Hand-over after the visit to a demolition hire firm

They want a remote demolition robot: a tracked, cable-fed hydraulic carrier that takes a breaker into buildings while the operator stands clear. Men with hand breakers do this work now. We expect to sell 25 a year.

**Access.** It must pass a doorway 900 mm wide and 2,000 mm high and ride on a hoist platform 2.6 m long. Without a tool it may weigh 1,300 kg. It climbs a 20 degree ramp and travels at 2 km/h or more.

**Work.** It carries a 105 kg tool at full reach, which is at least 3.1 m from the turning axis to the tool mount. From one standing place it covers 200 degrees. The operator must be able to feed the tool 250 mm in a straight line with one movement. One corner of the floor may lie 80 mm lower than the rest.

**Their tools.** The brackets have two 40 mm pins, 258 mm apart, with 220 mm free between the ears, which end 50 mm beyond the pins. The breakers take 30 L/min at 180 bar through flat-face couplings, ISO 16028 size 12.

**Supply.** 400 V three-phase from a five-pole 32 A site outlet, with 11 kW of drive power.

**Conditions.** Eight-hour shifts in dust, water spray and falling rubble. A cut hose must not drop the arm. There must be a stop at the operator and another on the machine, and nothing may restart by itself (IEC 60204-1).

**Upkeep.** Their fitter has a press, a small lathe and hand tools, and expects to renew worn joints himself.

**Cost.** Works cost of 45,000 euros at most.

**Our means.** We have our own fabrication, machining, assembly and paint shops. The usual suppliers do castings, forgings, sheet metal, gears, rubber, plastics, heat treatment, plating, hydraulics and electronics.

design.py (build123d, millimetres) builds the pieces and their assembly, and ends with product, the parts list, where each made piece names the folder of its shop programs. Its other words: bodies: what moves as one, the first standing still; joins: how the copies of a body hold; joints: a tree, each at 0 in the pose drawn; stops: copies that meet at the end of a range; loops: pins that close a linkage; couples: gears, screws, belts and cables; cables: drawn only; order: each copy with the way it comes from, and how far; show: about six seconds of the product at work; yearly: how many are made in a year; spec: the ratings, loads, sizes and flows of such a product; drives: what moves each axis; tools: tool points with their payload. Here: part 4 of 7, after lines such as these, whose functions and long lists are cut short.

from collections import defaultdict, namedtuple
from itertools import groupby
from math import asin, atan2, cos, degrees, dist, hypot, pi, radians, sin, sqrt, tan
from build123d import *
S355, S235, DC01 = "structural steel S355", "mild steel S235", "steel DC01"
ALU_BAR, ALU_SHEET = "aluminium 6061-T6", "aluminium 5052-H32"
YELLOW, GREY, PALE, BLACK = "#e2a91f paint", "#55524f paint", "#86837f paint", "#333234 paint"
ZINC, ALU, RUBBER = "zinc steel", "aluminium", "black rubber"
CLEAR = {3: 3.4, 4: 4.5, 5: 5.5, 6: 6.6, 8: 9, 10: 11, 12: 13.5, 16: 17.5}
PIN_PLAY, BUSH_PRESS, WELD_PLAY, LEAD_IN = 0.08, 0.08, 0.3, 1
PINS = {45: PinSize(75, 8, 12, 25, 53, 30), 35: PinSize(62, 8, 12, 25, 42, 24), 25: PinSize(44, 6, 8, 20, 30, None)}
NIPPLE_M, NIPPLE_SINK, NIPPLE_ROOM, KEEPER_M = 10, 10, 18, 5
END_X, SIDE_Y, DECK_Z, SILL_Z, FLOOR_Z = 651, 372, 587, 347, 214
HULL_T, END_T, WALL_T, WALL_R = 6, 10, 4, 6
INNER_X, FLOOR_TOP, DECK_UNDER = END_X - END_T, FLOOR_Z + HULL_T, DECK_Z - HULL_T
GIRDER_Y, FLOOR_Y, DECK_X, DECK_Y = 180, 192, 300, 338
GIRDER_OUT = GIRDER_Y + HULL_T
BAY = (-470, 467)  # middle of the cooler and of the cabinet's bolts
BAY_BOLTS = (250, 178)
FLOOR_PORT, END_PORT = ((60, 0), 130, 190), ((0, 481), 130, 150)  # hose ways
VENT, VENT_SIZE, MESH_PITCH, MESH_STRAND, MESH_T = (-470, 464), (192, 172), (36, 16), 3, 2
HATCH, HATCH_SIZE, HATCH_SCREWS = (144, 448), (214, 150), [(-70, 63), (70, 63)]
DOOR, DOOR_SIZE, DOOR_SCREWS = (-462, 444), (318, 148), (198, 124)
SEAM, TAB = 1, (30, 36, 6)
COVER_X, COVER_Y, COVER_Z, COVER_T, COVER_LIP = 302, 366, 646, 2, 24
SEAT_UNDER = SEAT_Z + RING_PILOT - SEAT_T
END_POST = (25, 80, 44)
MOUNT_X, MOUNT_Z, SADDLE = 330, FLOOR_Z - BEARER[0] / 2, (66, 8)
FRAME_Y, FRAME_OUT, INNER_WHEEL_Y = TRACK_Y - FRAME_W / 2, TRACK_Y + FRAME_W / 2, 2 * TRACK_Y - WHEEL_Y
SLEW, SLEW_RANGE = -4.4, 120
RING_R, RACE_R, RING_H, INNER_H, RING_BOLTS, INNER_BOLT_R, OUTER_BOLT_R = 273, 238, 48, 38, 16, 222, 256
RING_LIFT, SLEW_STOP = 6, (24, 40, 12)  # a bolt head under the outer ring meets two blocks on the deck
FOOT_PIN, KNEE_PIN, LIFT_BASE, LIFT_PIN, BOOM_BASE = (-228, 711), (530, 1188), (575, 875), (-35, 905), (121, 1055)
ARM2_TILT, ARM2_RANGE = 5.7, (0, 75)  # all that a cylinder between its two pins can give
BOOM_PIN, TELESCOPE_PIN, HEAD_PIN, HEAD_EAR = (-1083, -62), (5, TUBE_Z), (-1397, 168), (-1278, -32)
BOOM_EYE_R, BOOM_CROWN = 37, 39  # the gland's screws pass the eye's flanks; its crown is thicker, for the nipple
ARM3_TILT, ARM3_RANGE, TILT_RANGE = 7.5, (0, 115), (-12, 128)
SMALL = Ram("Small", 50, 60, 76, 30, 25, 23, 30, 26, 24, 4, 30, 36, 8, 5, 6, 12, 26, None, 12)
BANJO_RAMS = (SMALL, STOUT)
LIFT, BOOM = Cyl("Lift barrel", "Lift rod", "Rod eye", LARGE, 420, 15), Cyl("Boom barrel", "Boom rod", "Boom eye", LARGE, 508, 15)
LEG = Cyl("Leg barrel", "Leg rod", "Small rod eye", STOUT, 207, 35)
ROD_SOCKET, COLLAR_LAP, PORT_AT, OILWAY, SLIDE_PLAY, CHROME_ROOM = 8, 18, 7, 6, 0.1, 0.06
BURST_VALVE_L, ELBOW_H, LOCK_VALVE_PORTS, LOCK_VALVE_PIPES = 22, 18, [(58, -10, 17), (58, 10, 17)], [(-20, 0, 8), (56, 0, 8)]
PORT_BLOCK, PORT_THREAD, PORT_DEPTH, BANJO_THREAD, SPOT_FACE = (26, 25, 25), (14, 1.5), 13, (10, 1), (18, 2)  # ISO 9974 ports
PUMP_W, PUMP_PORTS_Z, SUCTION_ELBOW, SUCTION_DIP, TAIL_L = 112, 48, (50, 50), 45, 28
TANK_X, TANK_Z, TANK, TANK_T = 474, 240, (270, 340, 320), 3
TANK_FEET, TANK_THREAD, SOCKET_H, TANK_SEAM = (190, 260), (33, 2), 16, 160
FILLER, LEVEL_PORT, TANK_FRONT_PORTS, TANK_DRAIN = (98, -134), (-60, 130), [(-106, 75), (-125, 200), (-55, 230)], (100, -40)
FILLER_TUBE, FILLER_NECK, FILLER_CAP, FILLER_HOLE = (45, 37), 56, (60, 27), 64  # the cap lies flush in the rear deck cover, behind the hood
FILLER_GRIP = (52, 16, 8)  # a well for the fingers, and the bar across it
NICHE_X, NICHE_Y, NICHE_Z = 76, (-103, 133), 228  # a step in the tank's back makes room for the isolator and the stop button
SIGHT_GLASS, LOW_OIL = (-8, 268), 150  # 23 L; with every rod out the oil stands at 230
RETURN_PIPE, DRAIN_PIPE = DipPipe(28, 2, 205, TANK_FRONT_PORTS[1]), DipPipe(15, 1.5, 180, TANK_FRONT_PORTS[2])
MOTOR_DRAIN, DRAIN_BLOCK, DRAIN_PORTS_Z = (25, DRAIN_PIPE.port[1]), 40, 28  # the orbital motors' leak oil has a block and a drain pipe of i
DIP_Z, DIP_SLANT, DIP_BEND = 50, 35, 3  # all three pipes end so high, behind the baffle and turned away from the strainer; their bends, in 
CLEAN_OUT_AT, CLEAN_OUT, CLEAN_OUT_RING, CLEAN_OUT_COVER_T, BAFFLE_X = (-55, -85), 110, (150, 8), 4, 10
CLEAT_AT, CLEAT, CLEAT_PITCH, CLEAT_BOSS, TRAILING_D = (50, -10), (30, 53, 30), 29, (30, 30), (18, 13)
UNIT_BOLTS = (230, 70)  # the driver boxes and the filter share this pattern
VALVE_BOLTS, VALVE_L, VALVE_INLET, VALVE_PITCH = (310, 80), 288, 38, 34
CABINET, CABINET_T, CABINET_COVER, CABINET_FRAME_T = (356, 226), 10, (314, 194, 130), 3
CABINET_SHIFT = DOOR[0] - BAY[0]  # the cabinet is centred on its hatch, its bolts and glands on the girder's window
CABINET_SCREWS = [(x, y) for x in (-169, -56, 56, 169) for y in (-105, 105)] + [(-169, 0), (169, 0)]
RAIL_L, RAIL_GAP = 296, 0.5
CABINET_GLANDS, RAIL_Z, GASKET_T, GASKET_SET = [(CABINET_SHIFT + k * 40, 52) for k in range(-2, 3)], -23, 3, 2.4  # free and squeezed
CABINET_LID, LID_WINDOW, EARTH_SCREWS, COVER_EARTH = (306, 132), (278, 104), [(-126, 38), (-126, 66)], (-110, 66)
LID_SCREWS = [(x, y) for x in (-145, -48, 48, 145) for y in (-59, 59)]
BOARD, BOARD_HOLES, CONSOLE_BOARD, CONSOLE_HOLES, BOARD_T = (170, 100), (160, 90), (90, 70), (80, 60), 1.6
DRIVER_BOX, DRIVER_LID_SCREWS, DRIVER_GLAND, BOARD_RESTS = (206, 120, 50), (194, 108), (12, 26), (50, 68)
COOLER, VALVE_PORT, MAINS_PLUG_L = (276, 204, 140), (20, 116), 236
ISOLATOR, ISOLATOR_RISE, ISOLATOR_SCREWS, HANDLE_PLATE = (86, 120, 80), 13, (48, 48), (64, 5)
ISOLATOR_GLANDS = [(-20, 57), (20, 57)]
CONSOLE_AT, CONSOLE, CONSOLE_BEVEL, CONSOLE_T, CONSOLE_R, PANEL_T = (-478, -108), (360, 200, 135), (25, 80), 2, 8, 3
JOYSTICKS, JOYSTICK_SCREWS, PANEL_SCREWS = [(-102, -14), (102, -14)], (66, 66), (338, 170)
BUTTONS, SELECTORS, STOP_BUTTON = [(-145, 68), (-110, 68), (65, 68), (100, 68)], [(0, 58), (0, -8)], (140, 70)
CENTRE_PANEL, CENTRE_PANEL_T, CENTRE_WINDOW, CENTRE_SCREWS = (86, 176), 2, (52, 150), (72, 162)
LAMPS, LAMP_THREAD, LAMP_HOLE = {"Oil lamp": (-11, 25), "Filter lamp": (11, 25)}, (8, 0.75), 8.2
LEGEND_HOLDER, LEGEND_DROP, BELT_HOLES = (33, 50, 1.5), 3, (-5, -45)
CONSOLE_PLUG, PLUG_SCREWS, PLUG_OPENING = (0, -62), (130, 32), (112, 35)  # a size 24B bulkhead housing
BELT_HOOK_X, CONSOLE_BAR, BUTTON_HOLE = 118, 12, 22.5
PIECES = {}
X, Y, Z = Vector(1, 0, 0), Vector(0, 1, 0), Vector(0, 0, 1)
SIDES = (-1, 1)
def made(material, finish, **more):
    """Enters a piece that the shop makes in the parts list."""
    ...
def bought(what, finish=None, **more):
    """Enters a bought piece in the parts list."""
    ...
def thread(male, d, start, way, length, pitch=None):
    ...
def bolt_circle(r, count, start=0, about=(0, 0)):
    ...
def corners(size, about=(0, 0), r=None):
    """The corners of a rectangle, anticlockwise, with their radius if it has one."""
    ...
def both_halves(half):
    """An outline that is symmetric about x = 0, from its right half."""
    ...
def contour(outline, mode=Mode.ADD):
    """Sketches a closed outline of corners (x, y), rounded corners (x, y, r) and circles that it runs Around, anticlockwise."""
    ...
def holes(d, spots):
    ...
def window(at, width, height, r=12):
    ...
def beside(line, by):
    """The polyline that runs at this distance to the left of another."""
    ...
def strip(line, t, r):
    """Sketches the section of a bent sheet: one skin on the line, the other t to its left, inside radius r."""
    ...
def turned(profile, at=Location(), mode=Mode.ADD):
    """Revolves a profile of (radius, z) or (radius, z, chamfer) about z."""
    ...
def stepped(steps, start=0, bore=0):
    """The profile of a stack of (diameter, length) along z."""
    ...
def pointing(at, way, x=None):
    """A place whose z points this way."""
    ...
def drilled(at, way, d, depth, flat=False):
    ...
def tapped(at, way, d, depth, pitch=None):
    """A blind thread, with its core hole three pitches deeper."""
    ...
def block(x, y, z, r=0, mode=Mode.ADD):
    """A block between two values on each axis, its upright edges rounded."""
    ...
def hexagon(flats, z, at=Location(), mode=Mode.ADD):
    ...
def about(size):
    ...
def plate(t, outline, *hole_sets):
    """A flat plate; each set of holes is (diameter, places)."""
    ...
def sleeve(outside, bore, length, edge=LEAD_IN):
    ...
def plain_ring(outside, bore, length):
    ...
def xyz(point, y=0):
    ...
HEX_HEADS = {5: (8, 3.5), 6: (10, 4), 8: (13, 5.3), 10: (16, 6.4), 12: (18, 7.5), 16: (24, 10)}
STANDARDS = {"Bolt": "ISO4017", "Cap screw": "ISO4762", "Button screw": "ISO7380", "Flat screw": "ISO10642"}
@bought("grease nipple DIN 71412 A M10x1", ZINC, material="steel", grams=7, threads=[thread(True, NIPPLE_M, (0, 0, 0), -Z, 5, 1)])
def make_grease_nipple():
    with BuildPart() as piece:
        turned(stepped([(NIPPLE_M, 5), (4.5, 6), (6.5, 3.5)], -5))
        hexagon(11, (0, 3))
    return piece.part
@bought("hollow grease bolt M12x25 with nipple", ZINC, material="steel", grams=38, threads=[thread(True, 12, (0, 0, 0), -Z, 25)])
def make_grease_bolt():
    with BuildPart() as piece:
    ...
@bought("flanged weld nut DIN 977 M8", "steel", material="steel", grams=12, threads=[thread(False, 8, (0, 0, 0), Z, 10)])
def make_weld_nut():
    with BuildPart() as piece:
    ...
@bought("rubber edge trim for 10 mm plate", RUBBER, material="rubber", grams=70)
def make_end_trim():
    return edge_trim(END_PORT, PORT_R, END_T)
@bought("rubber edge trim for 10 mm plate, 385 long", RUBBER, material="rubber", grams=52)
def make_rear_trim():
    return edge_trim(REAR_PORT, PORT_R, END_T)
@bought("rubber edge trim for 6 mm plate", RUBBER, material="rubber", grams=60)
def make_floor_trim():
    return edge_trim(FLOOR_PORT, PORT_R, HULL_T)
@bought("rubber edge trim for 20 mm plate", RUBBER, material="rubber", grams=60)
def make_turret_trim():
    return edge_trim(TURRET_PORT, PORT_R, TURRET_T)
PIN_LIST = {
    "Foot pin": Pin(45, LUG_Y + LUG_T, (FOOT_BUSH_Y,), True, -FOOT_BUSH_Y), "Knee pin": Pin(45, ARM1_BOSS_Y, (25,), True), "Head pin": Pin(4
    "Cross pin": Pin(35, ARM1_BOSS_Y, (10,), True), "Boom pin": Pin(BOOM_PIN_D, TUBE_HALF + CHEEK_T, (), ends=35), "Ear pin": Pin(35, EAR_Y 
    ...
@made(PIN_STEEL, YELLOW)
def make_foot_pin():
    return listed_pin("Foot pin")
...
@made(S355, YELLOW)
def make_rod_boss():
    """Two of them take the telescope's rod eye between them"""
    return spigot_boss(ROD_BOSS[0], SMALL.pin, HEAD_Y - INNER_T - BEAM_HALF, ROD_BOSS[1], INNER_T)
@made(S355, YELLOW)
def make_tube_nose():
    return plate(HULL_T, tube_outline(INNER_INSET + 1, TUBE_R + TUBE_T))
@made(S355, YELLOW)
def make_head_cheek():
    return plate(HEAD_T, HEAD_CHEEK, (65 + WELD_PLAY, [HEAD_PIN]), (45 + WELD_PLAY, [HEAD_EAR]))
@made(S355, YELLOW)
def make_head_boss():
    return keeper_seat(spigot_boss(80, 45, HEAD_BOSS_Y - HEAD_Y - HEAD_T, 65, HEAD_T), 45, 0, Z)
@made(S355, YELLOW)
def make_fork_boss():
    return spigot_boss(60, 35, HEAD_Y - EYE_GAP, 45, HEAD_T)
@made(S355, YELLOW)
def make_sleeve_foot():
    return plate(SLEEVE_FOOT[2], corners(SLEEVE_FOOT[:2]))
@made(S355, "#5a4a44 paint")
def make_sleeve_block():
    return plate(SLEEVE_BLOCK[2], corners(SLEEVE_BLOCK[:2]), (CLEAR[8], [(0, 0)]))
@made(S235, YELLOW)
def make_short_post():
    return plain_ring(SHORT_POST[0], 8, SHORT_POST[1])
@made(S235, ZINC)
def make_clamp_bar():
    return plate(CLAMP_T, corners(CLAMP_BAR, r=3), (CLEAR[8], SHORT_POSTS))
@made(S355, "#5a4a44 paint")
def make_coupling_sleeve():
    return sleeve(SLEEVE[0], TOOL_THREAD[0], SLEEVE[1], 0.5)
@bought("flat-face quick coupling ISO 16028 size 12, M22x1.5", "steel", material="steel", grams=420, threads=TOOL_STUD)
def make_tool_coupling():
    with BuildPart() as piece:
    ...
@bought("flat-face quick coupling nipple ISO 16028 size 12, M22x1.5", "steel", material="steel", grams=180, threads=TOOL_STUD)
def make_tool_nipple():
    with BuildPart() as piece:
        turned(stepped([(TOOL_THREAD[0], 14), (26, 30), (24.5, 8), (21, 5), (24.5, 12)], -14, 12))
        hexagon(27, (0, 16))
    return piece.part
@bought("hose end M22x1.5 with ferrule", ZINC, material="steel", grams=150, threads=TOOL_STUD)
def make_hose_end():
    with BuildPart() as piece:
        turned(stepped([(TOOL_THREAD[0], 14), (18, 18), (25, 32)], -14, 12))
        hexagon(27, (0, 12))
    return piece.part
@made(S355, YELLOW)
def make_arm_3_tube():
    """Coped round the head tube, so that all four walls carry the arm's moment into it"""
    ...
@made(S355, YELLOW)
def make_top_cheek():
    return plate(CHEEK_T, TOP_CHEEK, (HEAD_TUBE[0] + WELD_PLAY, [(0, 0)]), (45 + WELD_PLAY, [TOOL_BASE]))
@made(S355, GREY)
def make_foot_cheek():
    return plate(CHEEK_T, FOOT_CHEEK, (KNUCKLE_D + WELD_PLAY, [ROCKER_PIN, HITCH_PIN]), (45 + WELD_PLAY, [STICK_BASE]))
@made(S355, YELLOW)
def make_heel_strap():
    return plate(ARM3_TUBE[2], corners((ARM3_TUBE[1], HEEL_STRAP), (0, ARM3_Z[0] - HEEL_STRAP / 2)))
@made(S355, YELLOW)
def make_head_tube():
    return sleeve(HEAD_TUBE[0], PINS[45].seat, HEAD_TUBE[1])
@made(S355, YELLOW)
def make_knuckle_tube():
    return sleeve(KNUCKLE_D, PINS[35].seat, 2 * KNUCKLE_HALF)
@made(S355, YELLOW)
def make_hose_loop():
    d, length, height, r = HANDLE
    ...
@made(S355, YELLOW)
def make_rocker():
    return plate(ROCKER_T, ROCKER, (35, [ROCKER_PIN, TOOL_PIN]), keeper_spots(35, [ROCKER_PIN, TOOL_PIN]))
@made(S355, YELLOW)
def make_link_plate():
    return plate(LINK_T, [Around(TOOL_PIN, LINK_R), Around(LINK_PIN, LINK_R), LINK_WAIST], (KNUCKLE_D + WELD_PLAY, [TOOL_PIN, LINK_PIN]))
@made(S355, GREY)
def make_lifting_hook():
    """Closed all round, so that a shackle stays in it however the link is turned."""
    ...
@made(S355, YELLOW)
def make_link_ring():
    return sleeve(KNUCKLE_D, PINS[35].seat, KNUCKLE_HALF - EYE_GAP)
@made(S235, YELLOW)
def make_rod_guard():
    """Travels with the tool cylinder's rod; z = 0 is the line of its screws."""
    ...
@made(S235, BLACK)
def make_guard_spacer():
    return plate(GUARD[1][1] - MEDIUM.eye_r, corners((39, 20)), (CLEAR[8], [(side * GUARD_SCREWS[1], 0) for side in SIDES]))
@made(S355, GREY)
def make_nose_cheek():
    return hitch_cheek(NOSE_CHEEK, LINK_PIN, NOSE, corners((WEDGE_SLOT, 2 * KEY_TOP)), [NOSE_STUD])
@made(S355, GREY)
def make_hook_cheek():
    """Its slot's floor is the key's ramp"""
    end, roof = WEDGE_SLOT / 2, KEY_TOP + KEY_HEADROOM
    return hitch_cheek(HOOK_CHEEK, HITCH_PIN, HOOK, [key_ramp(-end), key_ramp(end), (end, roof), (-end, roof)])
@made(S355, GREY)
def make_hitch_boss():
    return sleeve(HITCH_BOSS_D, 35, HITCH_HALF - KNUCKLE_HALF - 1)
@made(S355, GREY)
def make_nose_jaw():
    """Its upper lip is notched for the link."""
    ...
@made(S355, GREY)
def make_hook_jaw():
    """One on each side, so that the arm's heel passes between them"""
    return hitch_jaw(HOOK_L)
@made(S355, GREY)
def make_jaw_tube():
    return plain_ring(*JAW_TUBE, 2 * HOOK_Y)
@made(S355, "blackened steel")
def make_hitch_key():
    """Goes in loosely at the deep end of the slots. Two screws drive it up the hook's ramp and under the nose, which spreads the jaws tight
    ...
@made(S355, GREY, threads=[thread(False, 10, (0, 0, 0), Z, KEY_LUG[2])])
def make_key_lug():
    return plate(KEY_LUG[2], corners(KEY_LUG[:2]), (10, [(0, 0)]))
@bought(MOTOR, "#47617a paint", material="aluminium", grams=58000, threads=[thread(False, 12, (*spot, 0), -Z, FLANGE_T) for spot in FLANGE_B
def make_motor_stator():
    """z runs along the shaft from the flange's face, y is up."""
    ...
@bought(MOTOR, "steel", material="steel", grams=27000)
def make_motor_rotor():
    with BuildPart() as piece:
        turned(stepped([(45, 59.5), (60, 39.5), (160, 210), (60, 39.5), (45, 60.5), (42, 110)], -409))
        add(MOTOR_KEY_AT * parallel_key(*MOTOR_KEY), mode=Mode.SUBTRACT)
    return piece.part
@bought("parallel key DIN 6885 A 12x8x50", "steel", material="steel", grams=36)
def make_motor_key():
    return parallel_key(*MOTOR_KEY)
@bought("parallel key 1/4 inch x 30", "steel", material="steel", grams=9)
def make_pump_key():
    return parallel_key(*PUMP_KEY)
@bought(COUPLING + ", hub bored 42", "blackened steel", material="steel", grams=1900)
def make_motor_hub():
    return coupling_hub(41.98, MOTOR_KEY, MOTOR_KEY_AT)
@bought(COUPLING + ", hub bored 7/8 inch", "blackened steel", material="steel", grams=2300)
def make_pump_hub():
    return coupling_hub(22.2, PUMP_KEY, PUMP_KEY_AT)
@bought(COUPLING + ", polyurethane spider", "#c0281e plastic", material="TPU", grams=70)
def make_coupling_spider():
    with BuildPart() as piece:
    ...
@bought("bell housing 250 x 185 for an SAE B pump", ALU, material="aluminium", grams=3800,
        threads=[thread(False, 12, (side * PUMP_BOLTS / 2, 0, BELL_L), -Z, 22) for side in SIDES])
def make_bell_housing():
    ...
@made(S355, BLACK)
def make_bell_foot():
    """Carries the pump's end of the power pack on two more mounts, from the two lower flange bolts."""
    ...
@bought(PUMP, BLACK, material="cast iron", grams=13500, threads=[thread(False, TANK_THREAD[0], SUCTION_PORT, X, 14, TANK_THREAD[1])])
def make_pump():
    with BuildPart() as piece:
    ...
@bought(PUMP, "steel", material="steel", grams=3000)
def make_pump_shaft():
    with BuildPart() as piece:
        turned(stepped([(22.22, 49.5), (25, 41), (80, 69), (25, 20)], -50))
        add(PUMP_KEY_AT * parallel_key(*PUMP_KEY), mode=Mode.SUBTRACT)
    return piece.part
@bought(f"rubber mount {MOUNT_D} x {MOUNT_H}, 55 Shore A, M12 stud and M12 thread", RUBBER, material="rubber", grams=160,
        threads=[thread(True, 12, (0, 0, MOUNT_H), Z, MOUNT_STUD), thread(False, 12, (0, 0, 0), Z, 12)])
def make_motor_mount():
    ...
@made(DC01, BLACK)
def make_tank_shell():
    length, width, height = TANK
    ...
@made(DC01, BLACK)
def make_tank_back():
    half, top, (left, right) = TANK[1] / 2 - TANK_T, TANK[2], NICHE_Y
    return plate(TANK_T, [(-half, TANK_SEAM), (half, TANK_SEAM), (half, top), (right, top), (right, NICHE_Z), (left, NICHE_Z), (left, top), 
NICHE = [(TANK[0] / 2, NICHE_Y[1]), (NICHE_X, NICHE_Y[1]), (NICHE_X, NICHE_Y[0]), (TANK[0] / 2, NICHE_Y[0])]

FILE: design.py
@made(DC01, BLACK)
def make_niche_floor():
    return plate(TANK_T, NICHE)


@made(DC01, BLACK)
def make_niche_wall():
    with BuildPart() as piece:
        with BuildSketch(Plane.XY.offset(NICHE_Z + TANK_T)):
            strip(NICHE, TANK_T, 4)
        extrude(amount=TANK[2] - NICHE_Z - TANK_T)
        drilled((NICHE_X, *SIGHT_GLASS), X, TANK_THREAD[0] + 1, TANK_T, flat=True)
    return piece.part


def dip_length(pipe):
    return round((pipe.port[1] - DIP_Z) / cos(radians(DIP_SLANT)))


def dip_pipe(pipe):
    """Welded into the tank's front wall, behind its port."""
    with BuildPart() as piece:
        with BuildLine(Plane.XZ):
            FilletPolyline((0, 0), (0, pipe.reach), (dip_length(pipe), pipe.reach), radius=DIP_BEND * pipe.d)
        with BuildSketch():
            Circle(pipe.d / 2)
            holes(pipe.d - 2 * pipe.wall, [(0, 0)])
        sweep()
    return piece.part


@made(S235, "steel")
def make_return_pipe():
    """The pump's whole flow leaves it at 1.5 m/s, 180 under the lowest working level."""
    return dip_pipe(RETURN_PIPE)


@made(S235, "steel")
def make_drain_pipe():
    return dip_pipe(DRAIN_PIPE)


@made(DC01, BLACK)
def make_tank_side():
    return plate(TANK_T, both_halves([(TANK[0] / 2, 0, TANK_T + 4), (TANK[0] / 2, TANK[2])]))


@made(DC01, BLACK)
def make_tank_baffle():
    """Stands between the return pipe's mouth and the strainer."""
    half = TANK[1] / 2 - TANK_T
    return plate(TANK_T, both_halves([(half - 40, TANK_T), (half, TANK_T + 40), (half, TANK_SEAM)]))


@made(DC01, BLACK)
def make_tank_lid():
    rim, (right, *inner, left) = corners(TANK[:2], r=3), beside(NICHE, TANK_T)
    outline = [*rim[:2], left, *[(*p, 4) for p in inner[::-1]], right, *rim[2:]]
    return plate(TANK_T, outline, (TANK_THREAD[0] + 1, [FILLER, LEVEL_PORT]), (CLEAN_OUT, [CLEAN_OUT_AT]))


CLEAN_OUT_SCREWS = bolt_circle((CLEAN_OUT + CLEAN_OUT_RING[0]) / 4, 6, 30)


def clean_out_disc(t, screw_hole, opening=None):
    with BuildPart() as piece:
        with BuildSketch():
            Circle(CLEAN_OUT_RING[0] / 2)
            holes(screw_hole, CLEAN_OUT_SCREWS)
            if opening:
                holes(opening, [(0, 0)])
        extrude(amount=t)
    return piece.part


@made(S235, BLACK)
def make_tank_cover_ring():
    return clean_out_disc(CLEAN_OUT_RING[1], 6, CLEAN_OUT)


@made("rubber NBR", RUBBER)
def make_tank_gasket():
    return clean_out_disc(GASKET_T, CLEAR[6], CLEAN_OUT)


@made(S235, BLACK)
def make_tank_cover():
    """The tank is cleaned through it, after welding and at each oil change."""
    return clean_out_disc(CLEAN_OUT_COVER_T, CLEAR[6])


@made(S235, BLACK)
def make_tank_socket():
    return sleeve(50, TANK_THREAD[0], SOCKET_H, 0.5)


# Each port with the way that its elbow points: left track, right track, slew
DRAIN_PORTS = [(way * DRAIN_BLOCK / 2 + Z * DRAIN_PORTS_Z, way, outlet) for way, outlet in ((X, -Y), (-X, -Y), (Y, X))]


@made(S235, BLACK)
def make_drain_block():
    """Welded over its drain pipe's mouth, it takes the three motors' case drains in ISO 9974 ports, clear of the return line's back pressure."""
    with BuildPart() as piece:
        block(about(DRAIN_BLOCK), about(DRAIN_BLOCK), (0, DRAIN_BLOCK))
        drilled((0, 0, 0), Z, DRAIN_PIPE.d - 2 * DRAIN_PIPE.wall, DRAIN_PORTS_Z)
        for at, way, _ in DRAIN_PORTS:
            tapped(at, -way, PORT_THREAD[0], PORT_DEPTH, PORT_THREAD[1])
    return piece.part


@made(S235, BLACK)
def make_filler_neck():
    return plain_ring(*FILLER_TUBE, FILLER_NECK - SOCKET_H)


@made(S235, BLACK)
def make_tank_foot():
    return plain_ring(30, 10, TANK_Z - FLOOR_TOP)


TANK_STUD = [thread(True, TANK_THREAD[0], (0, 0, 0), -Z, 14, TANK_THREAD[1])]


def tank_fitting(outside, inside=(), bore=0):
    with BuildPart() as piece:
        turned(stepped([*inside, (TANK_THREAD[0], 14), *outside], -14 - sum(length for _, length in inside), bore))
        hexagon(41, (0, 9))
        if bore:
            Hole(bore / 2)
    return piece.part


@bought("filler breather M33x2 with a sunk grip", "#4c4a48 plastic", material="PA6", grams=90, threads=TANK_STUD)
def make_breather():
    (well, depth, bar), top = FILLER_GRIP, FILLER_CAP[1]
    with BuildPart() as piece:
        turned(stepped([(TANK_THREAD[0], 14), FILLER_CAP], -14))
        drilled((0, 0, top), -Z, well, depth, flat=True)
        block(about(well + 2), about(bar), (top - depth, top))
    return piece.part


@bought("oil level and temperature switch M33x2, 24 V, opens at low level and at 80 C", "brass", material="brass", grams=260, threads=TANK_STUD)
def make_level_switch():
    return tank_fitting([(28, 26)], [(26, 30), (10, TANK[2] - LOW_OIL - 10)])


@bought("oil sight glass M33x2", "clear", material="glass", grams=40, threads=TANK_STUD)
def make_sight_glass():
    return tank_fitting([(30, 12)])


@bought("hose tail 13 on M33x2, with sealing ring", ZINC, material="steel", grams=170, threads=TANK_STUD)
def make_drain_tail():
    return tank_fitting([(13, TAIL_L)], bore=10)


@made(S235, BLACK)
def make_cleat_boss():
    return plain_ring(CLEAT_BOSS[0], 8, CLEAT_BOSS[1])


@bought("twin cable clamp DIN 3015-3 size 2 for 18 and 13, with cover plate", "#2f6b45 plastic", material="PP", grams=60)
def make_cable_cleat():
    length, width, height = CLEAT
    with BuildPart() as piece:
        block(about(length), about(width), (0, height), 2)
        drilled((0, 0, 0), Z, CLEAR[8], height)
        for side, d in zip(SIDES, TRAILING_D):
            drilled((-length / 2, side * CLEAT_PITCH / 2, height / 2), X, d, length)
    return piece.part


@bought("hose tail 32 on M33x2, with sealing ring and suction strainer 125 micron", ZINC, material="steel", grams=240, threads=TANK_STUD)
def make_hose_tail():
    return tank_fitting([(32, TAIL_L)], [(30, 130)], bore=25)


@bought("hose tail 16 on M33x2, with sealing ring", ZINC, material="steel", grams=175, threads=TANK_STUD)
def make_return_tail():
    return tank_fitting([(16, TAIL_L)], bore=13)


@bought("swivel elbow M33x2 with hose tail 32", ZINC, material="steel", grams=380, threads=TANK_STUD)
def make_suction_elbow():
    height, reach = SUCTION_ELBOW
    with BuildPart() as piece:
        add(tank_fitting([(38, height + 19)]))
        turned(stepped([(32, reach)]), pointing((0, 0, height), X))
        drilled((0, 0, -14), Z, 26, height + 22)
        drilled((reach, 0, height), -X, 25, reach)
    return piece.part


@bought("magnetic drain plug M33x2, with sealing ring", ZINC, material="steel", grams=190, threads=TANK_STUD)
def make_drain_plug():
    return tank_fitting([])


def unit_feet(bolts):
    """The base of a unit that stands on four M8 screws."""
    with BuildSketch() as plan:
        RectangleRounded(bolts[0] + 22, bolts[1] + 22, 8)
        holes(CLEAR[8], corners(bolts))
    extrude(plan.sketch, amount=10)


VALVE_INLET_X = (VALVE_INLET - VALVE_L) / 2
VALVE_SECTIONS = [VALVE_INLET - VALVE_L / 2 + (k + 0.5) * VALVE_PITCH for k in range(7)]


@bought("load-sensing proportional valve bank, 7 sections, 24 V 0.75 A coils, with a pressure limit in each section, relief, shock and load-holding valves and pressure sensor",
        BLACK, material="cast iron", grams=17000)
def make_valve_bank():
    with BuildPart() as piece:
        unit_feet(VALVE_BOLTS)
        block((-VALVE_L / 2, VALVE_INLET - VALVE_L / 2), about(84), (10, 112), 4)
        block(about(VALVE_L), about(60), (10, 90))
        for x in VALVE_SECTIONS:
            block([x + edge for edge in about(VALVE_PITCH - SEAM)], about(76), (10, 100), 2)
            turned(stepped([(21, 132)], -66), pointing((x, 0, 50), Y))
            for side in SIDES:
                hexagon(19, (100, VALVE_PORT[1]), Pos(x, side * VALVE_PORT[0]))
    return piece.part


@bought("return filter 10 micron, 60 L/min, with clogging switch", "#d8d8d2 paint", material="aluminium", grams=2300)
def make_return_filter():
    with BuildPart() as piece:
        unit_feet(UNIT_BOLTS)
        block((40, 100), about(96), (10, 120), 10)
        turned([(0, 0), (47, 0), (47, 140, 10), (0, 140)], pointing((40, 0, 70), -X))
    return piece.part


@bought("oil cooler 240 x 200 with fan 24 V 80 W", BLACK, material="aluminium", grams=6500, threads=[thread(False, 8, (*spot, 0), Z, 16) for spot in corners(BAY_BOLTS)])
def make_oil_cooler():
    with BuildPart() as piece:
        block(about(COOLER[0]), about(COOLER[1]), (0, COOLER[2]), 8)
        turned(stepped([(180, 70)], bore=76), mode=Mode.SUBTRACT)
        with BuildSketch(Plane.XY.offset(70)), GridLocations(0, 12, 1, 15):
            Rectangle(220, 7)
        extrude(amount=70, mode=Mode.SUBTRACT)
        with BuildSketch(Plane.XY.offset(20)), PolarLocations(60, 7):
            Rectangle(52, 4, rotation=20)
        extrude(amount=30)
        for spot in corners(BAY_BOLTS):
            drilled((*spot, 0), Z, 8, 16, flat=True)
    return piece.part


# ================================================================ cabinet and valve drivers
GLAND_THREAD, RAIL_SCREWS, CABINET_PAINT = (25, 1.5), [(side * 95, RAIL_Z) for side in SIDES], "#b9bab4 paint"


@made(ALU_SHEET, ALU)
def make_cabinet_plate():
    return plate(CABINET_T, corners(CABINET, r=6), (8, corners(BAY_BOLTS, (CABINET_SHIFT, 0))), (5, CABINET_SCREWS + RAIL_SCREWS), (6, EARTH_SCREWS),
                 (GLAND_THREAD[0], CABINET_GLANDS))


def cabinet_rim(t):
    with BuildPart() as piece:
        with BuildSketch():
            RectangleRounded(*CABINET, 6)
            window((0, 0), CABINET_COVER[0] - 4 * COVER_T, CABINET_COVER[1] - 4 * COVER_T, 4)
            holes(CLEAR[5], CABINET_SCREWS)
        extrude(amount=t)
    return piece.part


@made("rubber EPDM", RUBBER)
def make_cabinet_gasket():
    return cabinet_rim(GASKET_T)


@made(DC01, CABINET_PAINT)
def make_cabinet_frame():
    """Cover, ends and frame are seam welded into one tight hood."""
    return cabinet_rim(CABINET_FRAME_T)


@made(DC01, CABINET_PAINT)
def make_cabinet_cover():
    length, width, depth = CABINET_COVER
    with BuildPart() as piece:
        with BuildSketch(Plane.YZ):
            strip(both_halves([(width / 2, CABINET_FRAME_T), (width / 2, depth)]), COVER_T, COVER_T)
        extrude(amount=length / 2 - COVER_T, both=True)
        with BuildSketch(Plane.XY.offset(depth)):
            contour(corners(LID_WINDOW, (0, RAIL_Z), 6))
        extrude(amount=-COVER_T, mode=Mode.SUBTRACT)
        for x, y in LID_SCREWS:
            drilled((x, y + RAIL_Z, depth), -Z, 5.4, COVER_T)
        drilled((*COVER_EARTH, depth), -Z, CLEAR[6], COVER_T)
    return piece.part


@made(DC01, CABINET_PAINT)
def make_cabinet_end():
    _, width, depth = CABINET_COVER
    return plate(COVER_T, both_halves([(width / 2, CABINET_FRAME_T), (width / 2, depth, 2 * COVER_T)]))


@made(ALU_SHEET, ALU)
def make_cabinet_lid():
    """Is reached through the side hatch, and bares all the gear with its terminals; its screws earth it."""
    return plate(PANEL_T, corners(CABINET_LID, r=6), (CLEAR[4], LID_SCREWS))


@made("rubber EPDM", RUBBER)
def make_lid_gasket():
    with BuildPart() as piece:
        with BuildSketch():
            RectangleRounded(*CABINET_LID, 6)
            window((0, 0), *LID_WINDOW, 6)
            holes(CLEAR[4], LID_SCREWS)
        extrude(amount=GASKET_T)
    return piece.part


@bought("earth ring terminal M6 for 6 mm2, with toothed washer", "steel", material="copper", grams=3)
def make_earth_terminal():
    with BuildPart() as piece:
        turned(stepped([(11, 1)], bore=6.5))
        block((4, 20), about(6), (0, 1))
        turned(stepped([(6, 8)], 12), pointing((0, 0, 3.5), X))
    return piece.part


@bought(f"top-hat rail EN 60715 35 x 7.5, {RAIL_L} long", ZINC, material="steel", grams=93)
def make_din_rail():
    with BuildPart() as piece:
        with BuildSketch(Plane.YZ):
            strip([(-17.5, 6.5), (-13.5, 6.5), (-13.5, 0), (13.5, 0), (13.5, 6.5), (17.5, 6.5)], 1, 0.5)
        extrude(amount=RAIL_L / 2, both=True)
        for x, _ in RAIL_SCREWS:
            drilled((x, 0, 0), Z, CLEAR[5], 1)
    return piece.part


LINE_FUSES = ["L1 fuse", "L2 fuse", "L3 fuse"]
RAIL_GEAR = {"Contactor": (45, 92), "Second contactor": (45, 92), "Overload relay": (45, 86), **dict.fromkeys(LINE_FUSES, (8, 76)), "Phase monitor": (22, 90),
             "Oil relay": (6, 80), "Safety relay": (22, 104), "Control fuse": (6, 72), "Fan fuse": (6, 72), "Coil breaker": (12, 80), "Power supply": (50, 112)}
RAIL_COPIES = {"Second contactor": "Contactor", **dict.fromkeys(LINE_FUSES, "Line fuse")}


def rail_device(name):
    width, depth = RAIL_GEAR[name]
    with BuildPart() as piece:
        block(about(width), about(90), (-4, depth - 18))
        block(about(width), about(46), (depth - 18, depth))
        block(about(width), about(35), (-4, 0), mode=Mode.SUBTRACT)
    return piece.part


@bought("enclosed isolator and circuit breaker IP65 with two glands, 3 poles, 400 V 32 A", "#d9d9d4 plastic", material="PA6", grams=720,
        threads=[thread(False, 5, (*spot, 0), -Z, 12) for spot in corners(ISOLATOR_SCREWS)])
def make_isolator():
    width, height, depth = ISOLATOR
    with BuildPart() as piece:
        block(about(width), [ISOLATOR_RISE + edge for edge in about(height)], (-depth, 0), 8)
        block(about(8.2), about(8.2), (-20, 0), mode=Mode.SUBTRACT)
        for spot in corners(ISOLATOR_SCREWS):
            drilled((*spot, 0), -Z, 5, 12, flat=True)
        for spot in ISOLATOR_GLANDS:
            turned(stepped([(28, 22)], bore=19), pointing((*spot, -depth), -Z))
    return piece.part


@bought("rotary handle IP65 for the isolator, for three padlocks", "black plastic", material="PA6", grams=90)
def make_isolator_handle():
    side, t = HANDLE_PLATE
    with BuildPart() as piece:
        add(plate(t, corners((side, side), r=6), (CLEAR[5], corners(ISOLATOR_SCREWS))))
        turned(stepped([(50, 10)], t))
        block(about(14), about(48), (t, t + 30), 5)
        block(about(8), about(8), (-END_T - 18, 0))
    return piece.part


@bought("clip-on fuse terminal for 6 mm2 with a slow ceramic fuse 6.3 x 32, 500 V 4 A, breaking 10 kA at 400 V", "#55585c plastic", material="PA6", grams=28)
def make_line_fuse():
    """One in each phase guards the thin cores to the phase monitor and the power supply."""
    return rail_device(LINE_FUSES[0])


@bought("clip-on circuit breaker, 1 pole, 24 V 6 A", "#d9d9d4 plastic", material="PA6", grams=60)
def make_coil_breaker():
    return rail_device("Coil breaker")


@bought("clip-on fuse terminal with a fuse 5 x 20, 24 V 2 A", "#55585c plastic", material="PA6", grams=20)
def make_control_fuse():
    return rail_device("Control fuse")


@bought("clip-on fuse terminal with a slow fuse 5 x 20, 24 V 5 A", "#55585c plastic", material="PA6", grams=20)
def make_fan_fuse():
    return rail_device("Fan fuse")


@bought("clip-on relay, coil 24 V, a make and a break contact, 6 A", "#3f7a4f plastic", material="PA6", grams=35)
def make_oil_relay():
    return rail_device("Oil relay")


@bought("clip-on phase monitor relay 400 V", "#d9d9d4 plastic", material="PA6", grams=130)
def make_phase_monitor():
    return rail_device("Phase monitor")


@bought("clip-on contactor AC-3 25 A 11 kW, coil 24 V, with a make contact and a mirror contact", "#55585c plastic", material="PA6", grams=540)
def make_contactor():
    return rail_device("Contactor")


@bought("clip-on overload relay 17 to 25 A", "#55585c plastic", material="PA6", grams=240)
def make_overload_relay():
    return rail_device("Overload relay")


@bought("clip-on two-channel safety relay 24 V, contacts 8 A", "#e6c21c plastic", material="PA6", grams=190)
def make_safety_relay():
    return rail_device("Safety relay")


@bought("clip-on power supply 400 V to 24 V 15 A, fused", ALU, material="aluminium", grams=900)
def make_power_supply():
    return rail_device("Power supply")


@bought("cable gland M25x1.5, with the sealing insert for its cables", "black plastic", material="PA6", grams=22, threads=[thread(True, GLAND_THREAD[0], (0, 0, 0), -Z, 9, GLAND_THREAD[1])])
def make_cable_gland():
    with BuildPart() as piece:
        turned(stepped([(GLAND_THREAD[0], 9), (28, 22)], -9))
        hexagon(30, (0, 6))
        Hole(9.5)
    return piece.part


DRIVER_BOSS_Z = 10


@bought("flanged die-cast enclosure IP66 206 x 120 x 50 with four glands", ALU, material="aluminium", grams=620,
        threads=[thread(False, 3, (*spot, DRIVER_BOSS_Z), -Z, 8) for spot in corners(BOARD_HOLES)] + [thread(False, 4, (*spot, DRIVER_BOX[2]), -Z, 12) for spot in corners(DRIVER_LID_SCREWS)])
def make_driver_box():
    length, width, height = DRIVER_BOX
    with BuildPart() as piece:
        unit_feet(UNIT_BOLTS)
        block(about(length), about(width), (0, height), 6)
        block(about(length - 6), about(width - 22), (3, height), 2, Mode.SUBTRACT)
        block(about(length - 22), about(width - 6), (3, height), 2, Mode.SUBTRACT)
        for spot in corners(BOARD_HOLES):
            turned(stepped([(7, DRIVER_BOSS_Z)]), Pos(*spot))
            drilled((*spot, DRIVER_BOSS_Z), -Z, 3, 8, flat=True)
        for spot in corners(BOARD_RESTS):
            turned(stepped([(5, DRIVER_BOSS_Z)]), Pos(*spot))
        for spot in corners(DRIVER_LID_SCREWS):
            drilled((*spot, height), -Z, 4, 12, flat=True)
        for x, y in corners((length, 2 * DRIVER_GLAND[0])):
            turned(stepped([(22, 10)]), pointing((x, y, DRIVER_GLAND[1]), X * x))
            turned(stepped([(13, 15)], -5), pointing((x, y, DRIVER_GLAND[1]), X * x), Mode.SUBTRACT)
    return piece.part


@bought("lid with gasket for the die-cast enclosure", ALU, material="aluminium", grams=210)
def make_driver_lid():
    return plate(3, corners(DRIVER_BOX[:2], r=6), (CLEAR[4], corners(DRIVER_LID_SCREWS)))


@made("FR4", "green plastic")
def make_driver_board():
    return plate(BOARD_T, corners(BOARD), (3.2, corners(BOARD_HOLES)))


@bought("plug and coupler IEC 60309, 5 poles, 400 V 32 A", "#cf3a3f plastic", material="PA6", grams=640)
def make_mains_plug():
    with BuildPart() as piece:
        turned([(0, 0), (19, 0), (21, 12), (31, 24), (33, 78), (38, 80), (38, 138), (41, 139), (41, 146), (34, 148), (34, 182), (25, 196), (25, 204), (29, 205), (27, MAINS_PLUG_L), (0, MAINS_PLUG_L)])
        for z in (36, 48, 60):
            turned(stepped([(68, 3)], z))
        block((30, 56), about(22), (84, 134), 3)
        turned(stepped([(74, 6), (60, 5)]), pointing((52, 0, 52), (1, 0, 0.2)))
        block((25, 48), about(16), (168, 186), 3)
    return piece.part


# ================================================================ control box
CONSOLE_HALF = CONSOLE[1] / 2
CONSOLE_LINE = [(CONSOLE_HALF, 0), (CONSOLE_HALF, -CONSOLE_BEVEL[1]), (CONSOLE_BEVEL[0], -CONSOLE[2]), (-CONSOLE_HALF, -CONSOLE[2]), (-CONSOLE_HALF, 0)]
CONSOLE_BOARD_AT = pointing((0, -CONSOLE_HALF, -62), Y, X)
PLUG_HOLES = corners(PLUG_SCREWS, CONSOLE_PLUG)
HOOK_RISE, BUTTON_THREAD = 24, (22, 1)


@made(ALU_SHEET, ALU)
def make_console_shell():
    with BuildPart() as piece:
        with BuildSketch(Plane.YZ):
            strip(CONSOLE_LINE, -CONSOLE_T, CONSOLE_R)
        extrude(amount=CONSOLE[0] / 2, both=True)
        with BuildSketch(Plane.XY.offset(-CONSOLE[2])):
            contour(corners(PLUG_OPENING, CONSOLE_PLUG, 2))
            with Locations(*PLUG_HOLES):
                Circle(5.4 / 2)
        extrude(amount=CONSOLE_T, mode=Mode.SUBTRACT)
        with BuildSketch(Plane(CONSOLE_BOARD_AT)), Locations(*corners(CONSOLE_HOLES)):
            Circle(4.2 / 2)
        extrude(amount=CONSOLE_T, mode=Mode.SUBTRACT)
    return piece.part


@made(ALU_SHEET, ALU)
def make_console_end():
    first, *bends, last = beside(CONSOLE_LINE, -CONSOLE_T)
    return plate(PANEL_T, [first, *[(*p, CONSOLE_R) for p in bends], last])


@made(ALU_BAR, ALU)
def make_console_bar():
    return plate(CONSOLE_BAR, corners((CONSOLE_BAR, CONSOLE[1] - 12)), (4, [(0, side * PANEL_SCREWS[1] / 2) for side in SIDES]))


@made(ALU_SHEET, "#e4e4e0 paint")
def make_console_panel():
    with BuildPart() as piece:
        with BuildSketch():
            RectangleRounded(CONSOLE[0], CONSOLE[1] - SEAM, 5)
            window((0, 0), *CENTRE_WINDOW, 6)
            holes(CLEAR[4], corners(PANEL_SCREWS) + [spot for stick in JOYSTICKS for spot in corners(JOYSTICK_SCREWS, stick)])
            holes(5.4, corners(CENTRE_SCREWS))
            holes(76, JOYSTICKS)
            holes(BUTTON_HOLE, [*BUTTONS, STOP_BUTTON])
        extrude(amount=PANEL_T)
    return piece.part


@made(ALU_SHEET, "#e4e4e0 paint")
def make_centre_panel():
    return plate(CENTRE_PANEL_T, corners(CENTRE_PANEL, r=3), (CLEAR[4], corners(CENTRE_SCREWS)), (BUTTON_HOLE, SELECTORS), (LAMP_HOLE, LAMPS.values()))


@bought("legend plate holder 33 x 50 for a 22 mm button", "black plastic", material="PA6", grams=3)
def make_legend_holder():
    return plate(LEGEND_HOLDER[2], corners(LEGEND_HOLDER[:2], (0, -LEGEND_DROP), 2), (BUTTON_HOLE, [(0, 0)]))


@made(ALU_SHEET, ALU)
def make_belt_hook():
    top, back = (Vector(p) for p in CONSOLE_LINE[1:3])
    slope = (top - back) / (top - back).X
    line = [tuple(p)[:2] for p in (back + slope * 15, top + slope * HOOK_RISE)]
    with BuildPart() as piece:
        with BuildSketch(Plane.YZ):
            strip([*line, (CONSOLE_HALF + HOOK_RISE, 25)], -PANEL_T, 8)
        extrude(amount=24, both=True)
        for z in BELT_HOLES:
            drilled((0, CONSOLE_HALF + HOOK_RISE, z), Y, CLEAR[5], PANEL_T)
    return piece.part


@made(ALU_SHEET, ALU)
def make_waist_bow():
    """Lies against the operator; its ends stand on the box."""
    half = CONSOLE[0] / 2 - 4
    with BuildPart() as piece:
        with BuildSketch(Plane.XZ):
            strip([(-half, 0), (-half, HOOK_RISE), (half, HOOK_RISE), (half, 0)], -PANEL_T, 4)
        extrude(amount=30, both=True)
        with BuildSketch(), Locations((0, 250)):
            Circle(256)
        extrude(amount=HOOK_RISE, mode=Mode.SUBTRACT)
    return piece.part

@bought("two-axis Hall joystick 5 V with rocker grip and boot", "#3c3d3b plastic", material="PA6", grams=380, threads=[thread(False, 4, (*spot, 0), -Z, 10) for spot in corners(JOYSTICK_SCREWS)])
def make_joystick():
    with BuildPart() as piece:
        block(about(80), about(80), (-10, 0), 6)
        turned(stepped([(58, 55), (74, 10), (56, 5), (64, 7), (44, 5), (50, 7), (30, 5), (36, 7), (18, 10)], -55))
        block(about(66), about(50), (54, 112), 14)
        chamfer(piece.faces().sort_by(Axis.Z)[-1].edges(), 6)
        for side in SIDES:
            turned(stepped([(14, 32)]), pointing((side * 11, 0, 92), -Y))
        for spot in corners(JOYSTICK_SCREWS):
            drilled((*spot, 0), -Z, 4, 10, flat=True)
    return piece.part


BUTTON_STUD = [thread(True, BUTTON_THREAD[0], (0, 0, 0), -Z, 18, BUTTON_THREAD[1])]


def panel_switch(head):
    with BuildPart() as piece:
        turned(stepped([(20, 22), (BUTTON_THREAD[0], 18), *head], -40))
    return piece.part


@bought("push button 22 mm, 24 V", "black plastic", material="PA6", grams=25, threads=BUTTON_STUD)
def make_push_button():
    return panel_switch([(29, 9), (21, 3)])


@bought("selector switch 22 mm, 24 V", "black plastic", material="PA6", grams=28, threads=BUTTON_STUD)
def make_selector():
    return panel_switch([(26, 4), (17, 16)])


@bought("emergency stop button 22 mm, two break contacts, 24 V", "#b3323c plastic", material="PA6", grams=45, threads=BUTTON_STUD)
def make_stop_button():
    return panel_switch([(29, 10), (20, 8), (38, 10), (32, 3)])


@bought("ring nut M22x1", "black plastic", material="PA6", grams=3, threads=[thread(False, BUTTON_THREAD[0], (0, 0, 0), Z, 6, BUTTON_THREAD[1])])
def make_ring_nut():
    return plain_ring(29, BUTTON_THREAD[0], 6)


LAMP_STUD = [thread(True, LAMP_THREAD[0], (0, 0, 0), -Z, 12, LAMP_THREAD[1])]


def panel_lamp():
    with BuildPart() as piece:
        turned(stepped([(6, 12), (LAMP_THREAD[0], 12), (10, 2), (5, 2)], -24))
    return piece.part


@bought("LED indicator 8 mm IP67, red, 24 V 0.5 W", "#8f1d1d plastic", material="PC", grams=6, threads=LAMP_STUD)
def make_oil_lamp():
    return panel_lamp()


@bought("LED indicator 8 mm IP67, amber, 24 V 0.5 W", "#a8681a plastic", material="PC", grams=6, threads=LAMP_STUD)
def make_filter_lamp():
    return panel_lamp()


@bought("panel nut M8x0.75", "brass", material="brass", grams=1, threads=[thread(False, LAMP_THREAD[0], (0, 0, 0), Z, 4, LAMP_THREAD[1])])
def make_lamp_nut():
    return plain_ring(12, LAMP_THREAD[0], 4)


@bought("CLINCH M4")
def make_clinch_nut():
    with BuildPart() as piece:
        turned(stepped([(5.4, 0.9), (7.9, 2)], -0.9, 4))
    return piece.part


@bought("STANDOFF M3x8")
def make_standoff():
    return plain_ring(4.2, 3, 8)


@made("FR4", "green plastic")
def make_console_board():
    return plate(BOARD_T, corners(CONSOLE_BOARD), (3.2, corners(CONSOLE_HOLES)))


CONNECTOR = "heavy-duty connector size 24B, 24 poles: bulkhead socket with locking levers, and hooded plug"


@bought(CONNECTOR, "#8f8a7c paint", material="aluminium", grams=190)
def make_console_socket():
    with BuildPart() as piece:
        add(plate(4, corners((142, 45), r=4), (CLEAR[4], corners(PLUG_SCREWS))))
        block(about(120), about(43), (4, 26), 5)
        block(about(PLUG_OPENING[0] - 1), about(PLUG_OPENING[1] - 1), (-10, 34), 2)
        for side in SIDES:
            block((side * 64 - 4, side * 64 + 4), about(22), (14, 42), 1)
    return piece.part


@bought(CONNECTOR, "#9b9b97 paint", material="aluminium", grams=290)
def make_console_plug():
    with BuildPart() as piece:
        block(about(120), about(43), (0, 66), 5)
        chamfer(piece.faces().sort_by(Axis.Z)[-1].edges(), 4)
        turned(stepped([(38, 14), (28, 32)], 66))
        hexagon(32, (92, 104))
        block(about(PLUG_OPENING[0] - 0.6), about(PLUG_OPENING[1] - 0.6), (0, 9), 2, Mode.SUBTRACT)
    return piece.part


# ================================================================ putting it together
PLACES, BODIES = defaultdict(list), defaultdict(list)
JOINS, JOINTS, STOPS, LOOPS, COUPLES, DRIVES = [], [], [], [], [], []
HERE, OUTSIDE, FLIP = Location(), "from its own side", Rot(180, 0, 0)
ARM_AXES = ("slew", "arm 1", "arm 2", "telescope", "arm 3", "tool tilt")
# The stowed arm lies between the front outriggers: these are the poses from which each axis has its whole range
UNFOLDED = {"slew": (0, 0, 30, 0, 30, 0), "arm 1": (0, 0, 75, 0, 90, 0), "arm 2": (0, 0, 0, 0, 0, 0), "telescope": (0, 0, 30, 0, 0, 0),
            "arm 3": (0, 0, 30, 0, 0, 0), "tool tilt": (0, 0, 30, 0, 30, 0)}
SHORT_TRAVEL, PIECE_TRAVEL, GROUP_TRAVEL = 30, 400, 1300
TURRET = Rot(0, 0, SLEW)
ARM2 = TURRET * Pos(xyz(KNEE_PIN)) * Rot(0, ARM2_TILT, 0)
ARM3 = ARM2 * Pos(xyz(HEAD_PIN)) * Rot(0, ARM3_TILT - ARM2_TILT, 0)


def spot(frame, *point):
    return (frame * Pos(*point)).position


def heading(frame, way):
    return spot(frame, Vector(way)) - frame.position


def numbers(vector):
    return [round(v, 5) for v in vector]

class Stage:
    """A run of assembly steps on one body, in that body's frame: the whole machine, or a group that is built aside."""

    def __init__(self, name, body, frame=HERE, steps=None):
        self.name, self.body, self.frame, self.steps = name, body, frame, [] if steps is None else steps

    def on(self, body, frame=None):
        return Stage(self.name, body, self.frame if frame is None else frame, self.steps)

    def enter(self, piece, place):
        PLACES[piece].append(self.frame * place)
        BODIES[self.body].append(f"{piece}-{len(PLACES[piece])}")
        return BODIES[self.body][-1]

    def step(self, names, way, travel=PIECE_TRAVEL):
        if isinstance(way, list):
            self.steps.append({"put": names, "path": [numbers(heading(self.frame, move)) for move in way]})
        elif isinstance(way, str):
            self.steps.append({"put": names, "in_place": way})
        else:
            self.steps.append({"put": names, "from": numbers(heading(self.frame, way).normalized()), "travel": travel} if self.steps else {"put": names})

    def put(self, piece, *places, way=None, travel=PIECE_TRAVEL, **joins):
        """Each copy comes along its own z unless a way is given. A join names its partners: a list pairs off with the copies, a tuple holds several such."""
        names = []
        for place in places or [HERE]:
            names.append(self.enter(piece, place))
            self.step(names[-1:], heading(place, Z) if way is None else Y * place.position.Y if way is OUTSIDE else way, travel)
        for kind, groups in joins.items():
            for others in groups if isinstance(groups, tuple) else (groups,):
                pairs = zip(names, others) if len(others) == len(names) else ((a, b) for a in names for b in others)
                JOINS.extend([a, b, kind] for a, b in pairs)
        return names

    def unit(self, fixed, moving, body, place, way=None):
        """A bought unit whose moving part belongs to another body."""
        names = [self.enter(fixed, place), self.on(body).enter(moving, place)]
        self.step(names, heading(place, Z) if way is None else way)
        return names

    def screws(self, kind, d, length, *places, way=None):
        PIECES[f"{kind} M{d}x{length}"] = {"bought": f"{STANDARDS[kind]} M{d}x{length}"}
        return self.put(f"{kind} M{d}x{length}", *places, way=way, travel=length + d)

    def nuts(self, d, *places, way=None):
        PIECES[f"Nut M{d}"] = {"bought": f"ISO4032 M{d}"}
        return self.put(f"Nut M{d}", *places, way=way, travel=2 * SHORT_TRAVEL)

    def fit(self, group, way=Z, travel=GROUP_TRAVEL):
        first = not self.steps
        self.steps.append({"group": group.name, "steps": group.steps})
        self.steps.append({"put": ["@" + group.name]}) if first else self.step(["@" + group.name], way, travel)

    def pin(self, name, at, head=1, grey=False):
        shank, half, outlets, keeper, far_outlet, _, ends = PIN_LIST[name]
        d = ends or shank
        size, near, far = PINS[d], pointing(xyz(at, head * half), Y * head), pointing(xyz(at, -head * half), Y * -head)
        self.put("Grey ear pin" if grey and name == "Ear pin" else name, near, travel=2 * half + 10)
        self.put({45: "Large cap", 35: "Grey cap" if grey else "Medium cap", 25: "Small cap"}[d], far, travel=SHORT_TRAVEL)
        if far_outlet:
            self.put("Grease bolt", far * Pos(0, 0, size.head_t), travel=SHORT_TRAVEL)
        else:
            self.screws("Bolt", size.bolt, size.bolt_l, far * Pos(0, 0, size.head_t))
        if keeper:
            self.screws("Button screw", KEEPER_M, 16, near * Pos(size.keeper_r, 0, size.head_t))
        if outlets:
            self.put("Grease nipple", near * Pos(0, 0, size.head_t - NIPPLE_SINK))


def flanks(y, t):
    """A side view's plate on the left and on the right, from y outward."""
    return [Plane.XZ.offset(y).location, Plane.XZ.offset(-y - t).location]


def outward(at, y):
    """A round piece on each side, pointing away from the middle."""
    return [pointing(xyz(at, side * y), Y * side) for side in SIDES]


def across(at, half):
    return pointing(xyz(at, -half), Y)


def on_top(frame, spots, z=0):
    return [frame * Pos(x, y, z) for x, y in spots]


def joint(name, kind, on, moves, frame, at, axis, limits=None, **more):
    JOINTS.append({"name": name, "type": kind, "on": on, "moves": moves, "at": numbers(spot(frame, at)), "axis": numbers(heading(frame, axis)),
                   **({"range": list(limits)} if limits else {}), **more})
    return JOINTS[-1]


def drive(name, by, rated, peak, speed, brake=True):
    DRIVES.append({"joint": name, "by": by, "rated": rated, "peak": peak, "speed": speed, "brake": brake})


Built = namedtuple("Built", "group by ports body seal pipe")
OUTLETS = {"Banjo": pointing((24, 0, 8), X), "Elbow": pointing((56, 0, ELBOW_H), X), "Hose stem": Pos(0, 0, 44)}


def build_cylinder(label, cyl, frame, base, tip, bodies, port_turn=0, elbows=(0, 0)):
    """A cylinder between two pins of a side view; its ports lie port_turn round from its own x, and their elbows are swivelled as given (None: straight)."""
    ram, size, length = cyl.ram, cyl.ram.name, dist(base, tip)
    way = (xyz(tip) - xyz(base)).normalized()
    frame, (eye, rod_size) = frame * pointing(xyz(base), way, Y.cross(way)), ("Small eye", SMALL.name) if ram in BANJO_RAMS else ("Eye", size)
    ported, start = Rot(0, 0, port_turn), ram.heel + ram.cap
    mouth = ported * Pos(0, 0, start + barrel_length(cyl))
    base_eye, tip_eye = pointing((0, -ram.eye_w / 2, 0), Y), pointing((0, ram.eye_w / 2, length), -Y)

    shell = Stage(f"{label} barrel", bodies[0], frame)
    barrel = shell.put(cyl.barrel, ported * Pos(0, 0, start))
    cap = shell.put(f"{size} base", ported * Pos(0, 0, ram.heel), way=-Z, weld=barrel)
    collar = shell.put(f"{size} collar", mouth, weld=barrel)
    lug = shell.put("Leg eye" if cyl is LEG else eye, base_eye, way=-Z, weld=cap)
    if ram in BANJO_RAMS:
        seats = [ported * pointing((ram.tube / 2 - SPOT_FACE[1], 0, ram.heel + ram.cap / 2), X, Z if cyl is LEG else -Z),
                 mouth * pointing((collar_side(ram) - SPOT_FACE[1], 0, PORT_AT + 1), X, -Z)]
    else:
        blocks = [ported * Pos(ram.tube / 2, 0, start), mouth * Pos(ram.collar / 2, 0, 2 * PORT_AT) * FLIP]
        shell.put("Port block", *blocks, way=heading(ported, X), weld=barrel + collar)
        seats = [place * Pos(PORT_BLOCK[1] / 2, 0, PORT_BLOCK[2]) * Rot(0, 0, turn) for place, turn in zip(blocks, elbows)]
    shell.put(f"{eye} bush", base_eye, press=lug)

    plunger = Stage(f"{label} rod", bodies[1], frame)
    rod_z = length - rod_length(cyl) - ram.foot
    piston_z = rod_z + ROD_SOCKET - ram.piston
    rod = plunger.put(cyl.rod, Pos(0, 0, rod_z))
    lug = plunger.put(cyl.rod_eye, tip_eye, way=Z, weld=rod)
    if cyl is BOOM:
        plunger.put("Boom eye bush", tip_eye * Rot(0, 0, 90), press=lug)
        plunger.put("Grease nipple", Pos(0, 0, length + BOOM_CROWN - SPOT_FACE[1]))
    else:
        plunger.put(f"{eye} bush", tip_eye, press=lug)
    head = Stage(f"{label} gland", bodies[0], frame * mouth)
    gland = head.put(f"{size} gland")
    head.put(f"{rod_size} rod seal", Pos(0, 0, 28.5), way="opened")
    head.put(f"{size} o ring", Pos(0, 0, 24), way="opened")
    head.put(f"{rod_size} wiper", Pos(0, 0, ram.gland + ram.flange - 5), press=gland)
    plunger.fit(head, -Z)
    piston = Stage(f"{label} piston", bodies[1], frame * Pos(0, 0, piston_z))
    piston.put(f"{size} piston")
    piston.put(f"{rod_size} rod o ring", Pos(0, 0, ram.piston - ROD_SOCKET / 2), way="opened")
    plunger.fit(piston, -Z)
    plunger.screws("Cap screw", ram.bolt, 30 if ram in BANJO_RAMS else 35, Pos(0, 0, piston_z + ram.bolt + 1) * FLIP)
    seal = plunger.put(f"{size} piston seal", Pos(0, 0, piston_z + ram.piston / 2 - 3.5), way="opened")
    plunger.put(f"{size} guide band", *[Pos(0, 0, piston_z + z) for z in guide_bands(ram)], way="opened")

    whole = Stage(f"{label} cylinder", bodies[0], frame)
    whole.fit(shell)
    whole.fit(plunger)
    whole.screws("Cap screw", ram.screw, 16 if ram is SMALL else 20, *on_top(mouth, gland_screws(ram), ram.gland + ram.flange))
    ports, pipe = fit_lock_valve(whole, seats, cyl is LEG) if ram in BANJO_RAMS else (fit_burst_valves(whole, seats, elbows), None)
    return Built(whole, barrel + rod, ports, bodies[0], seal, pipe), piston_z - start - ram.nose


def fit_lock_valve(stage, seats, pipe_end):
    """Gives the two hose ports, and the two ends of the steel pipe."""
    for fitting, seat in zip(("Lock valve", "Banjo"), seats):
        stage.put(fitting, seat, travel=SHORT_TRAVEL)
    *ports, pipe = (stage.frame * seats[0] * pointing(at, X * at[0]) for at in (*LOCK_VALVE_PORTS, LOCK_VALVE_PIPES[pipe_end]))
    return ports, (pipe, stage.frame * seats[1] * OUTLETS["Banjo"])


def fit_burst_valves(stage, seats, elbows):
    """Gives the two hose ports."""
    ports = []
    for seat, turn in zip(seats, elbows):
        fitting, place = "Hose stem" if turn is None else "Elbow", seat * Pos(0, 0, BURST_VALVE_L)
        stage.put("Burst valve", seat, travel=SHORT_TRAVEL)
        stage.put(fitting, place, travel=SHORT_TRAVEL)
        ports.append(stage.frame * place * OUTLETS[fitting])
    return ports


def swinging_cylinder(label, cyl, frame, base, tip, on, pushes, swing, **more):
    """A cylinder that swings on one body and pushes another."""
    bodies = f"{label} barrel", f"{label} rod"
    built, out = build_cylinder(label, cyl, frame, base, tip, bodies, **more)
    joint(f"{label} cylinder", "hinge", on, bodies[0], frame, xyz(base), Y, swing)
    joint(f"{label} stroke", "slide", *bodies, built.group.frame, Vector(), Z, (-round(out, 1), round(cyl.stroke - out, 1)))
    LOOPS.append({"between": [bodies[1], pushes], "at": numbers(spot(frame, xyz(tip))), "axis": numbers(heading(frame, Y))})
    return built


machine = Stage("machine", "chassis")
BODIES["chassis"] = []


def wall_place(side, at, y=SIDE_Y):
    """On a side wall, seen from outside."""
    return pointing(xyz(at, side * y), Y * side, X * -side)


HATCHES = [("Hatch", -1, HATCH, HATCH_SCREWS), ("Hatch", 1, HATCH, HATCH_SCREWS), ("Cabinet hatch", 1, DOOR, corners(DOOR_SCREWS))]


def build_hull():
    hull = Stage("hull", "chassis")
    floor = hull.put("Floor", Pos(0, 0, FLOOR_Z))
    hull.put("Weld nut", *on_top(HERE, BALLAST_BOLTS, FLOOR_TOP), weld=floor)
    for end in SIDES:
        bearer = hull.put("Track bearer", Pos(end * MOUNT_X, 0, MOUNT_Z), way=-Z, weld=floor)
        hull.put("Bearer stub", *outward((end * MOUNT_X, MOUNT_Z), FRAME_Y), weld=bearer)
    girders = hull.put("Girder", *flanks(GIRDER_Y, HULL_T), way=Z, weld=floor)
    for end in SIDES:
        for y, z in END_POSTS:
            hull.put("End post", pointing((end * (INNER_X - END_POST[0]), y, z), X * end), weld=[girders[y > 0]])
    walls = []
    for side, name in zip(SIDES, ("Left sponson", "Right sponson")):
        wall = Stage(name.lower(), "chassis")
        walls += wall.put(name, weld=[girders[side > 0]])
        for _, _, at, screws in [hatch for hatch in HATCHES if hatch[1] == side]:
            behind = wall_place(side, at, SIDE_Y - WALL_T - TAB[2])
            wall.put("Screw tab", *[behind * Pos(x, y) * Rot(0, 0, 180 * (y < 0)) for x, y in screws], way=Y * -side, weld=walls[-1:])
        wall.put("Weld nut", *[place * FLIP for place in on_top(HERE, SILL_BOLTS[side], SILL_Z)], weld=walls[-1:])
        if side < 0:
            wall.put("Vent mesh", wall_place(side, VENT, SIDE_Y - WALL_T - MESH_T), way=Y, weld=walls[-1:])
            wall.put("Cooler duct half", *[wall_place(side, VENT, SIDE_Y - WALL_T) * FLIP * Rot(0, 0, turn) for turn in (0, 180)], weld=walls[-1:])
        hull.fit(wall, Y * side)
    seat = hull.put("Ring seat", Pos(0, 0, SEAT_UNDER), weld=girders)
    deck = hull.put("Deck", Pos(0, 0, DECK_UNDER), weld=(seat, walls, girders))
    for side in SIDES:
        hull.put("Slew stop", Rot(0, 0, 180 + side * SLEW_RANGE) * Pos(RING_R - 2 - SLEW_STOP[0] / 2, side * (HEX_HEADS[12][0] + SLEW_STOP[1] + WELD_PLAY) / 2, DECK_Z), weld=deck)
    hull.put("Floor trim", Pos(*FLOOR_PORT[0], FLOOR_Z), way="opened")
    machine.fit(hull)


def build_driver(label, stage, place):
    box = Stage(label, stage.body, stage.frame * place)
    box.put("Driver box")
    box.put("Driver board", Pos(0, 0, DRIVER_BOSS_Z))
    box.screws("Button screw", 3, 8, *on_top(HERE, corners(BOARD_HOLES), DRIVER_BOSS_Z + BOARD_T))
    box.put("Driver lid", Pos(0, 0, DRIVER_BOX[2]))
    box.screws("Button screw", 4, 12, *on_top(HERE, corners(DRIVER_LID_SCREWS), DRIVER_BOX[2] + 3))
    stage.fit(box)
    stage.screws("Cap screw", 8, 25, *on_top(place, corners(UNIT_BOLTS), 10))


CABINET_AT = Pos(CABINET_SHIFT, 0, 0) * wall_place(1, BAY, GIRDER_OUT)
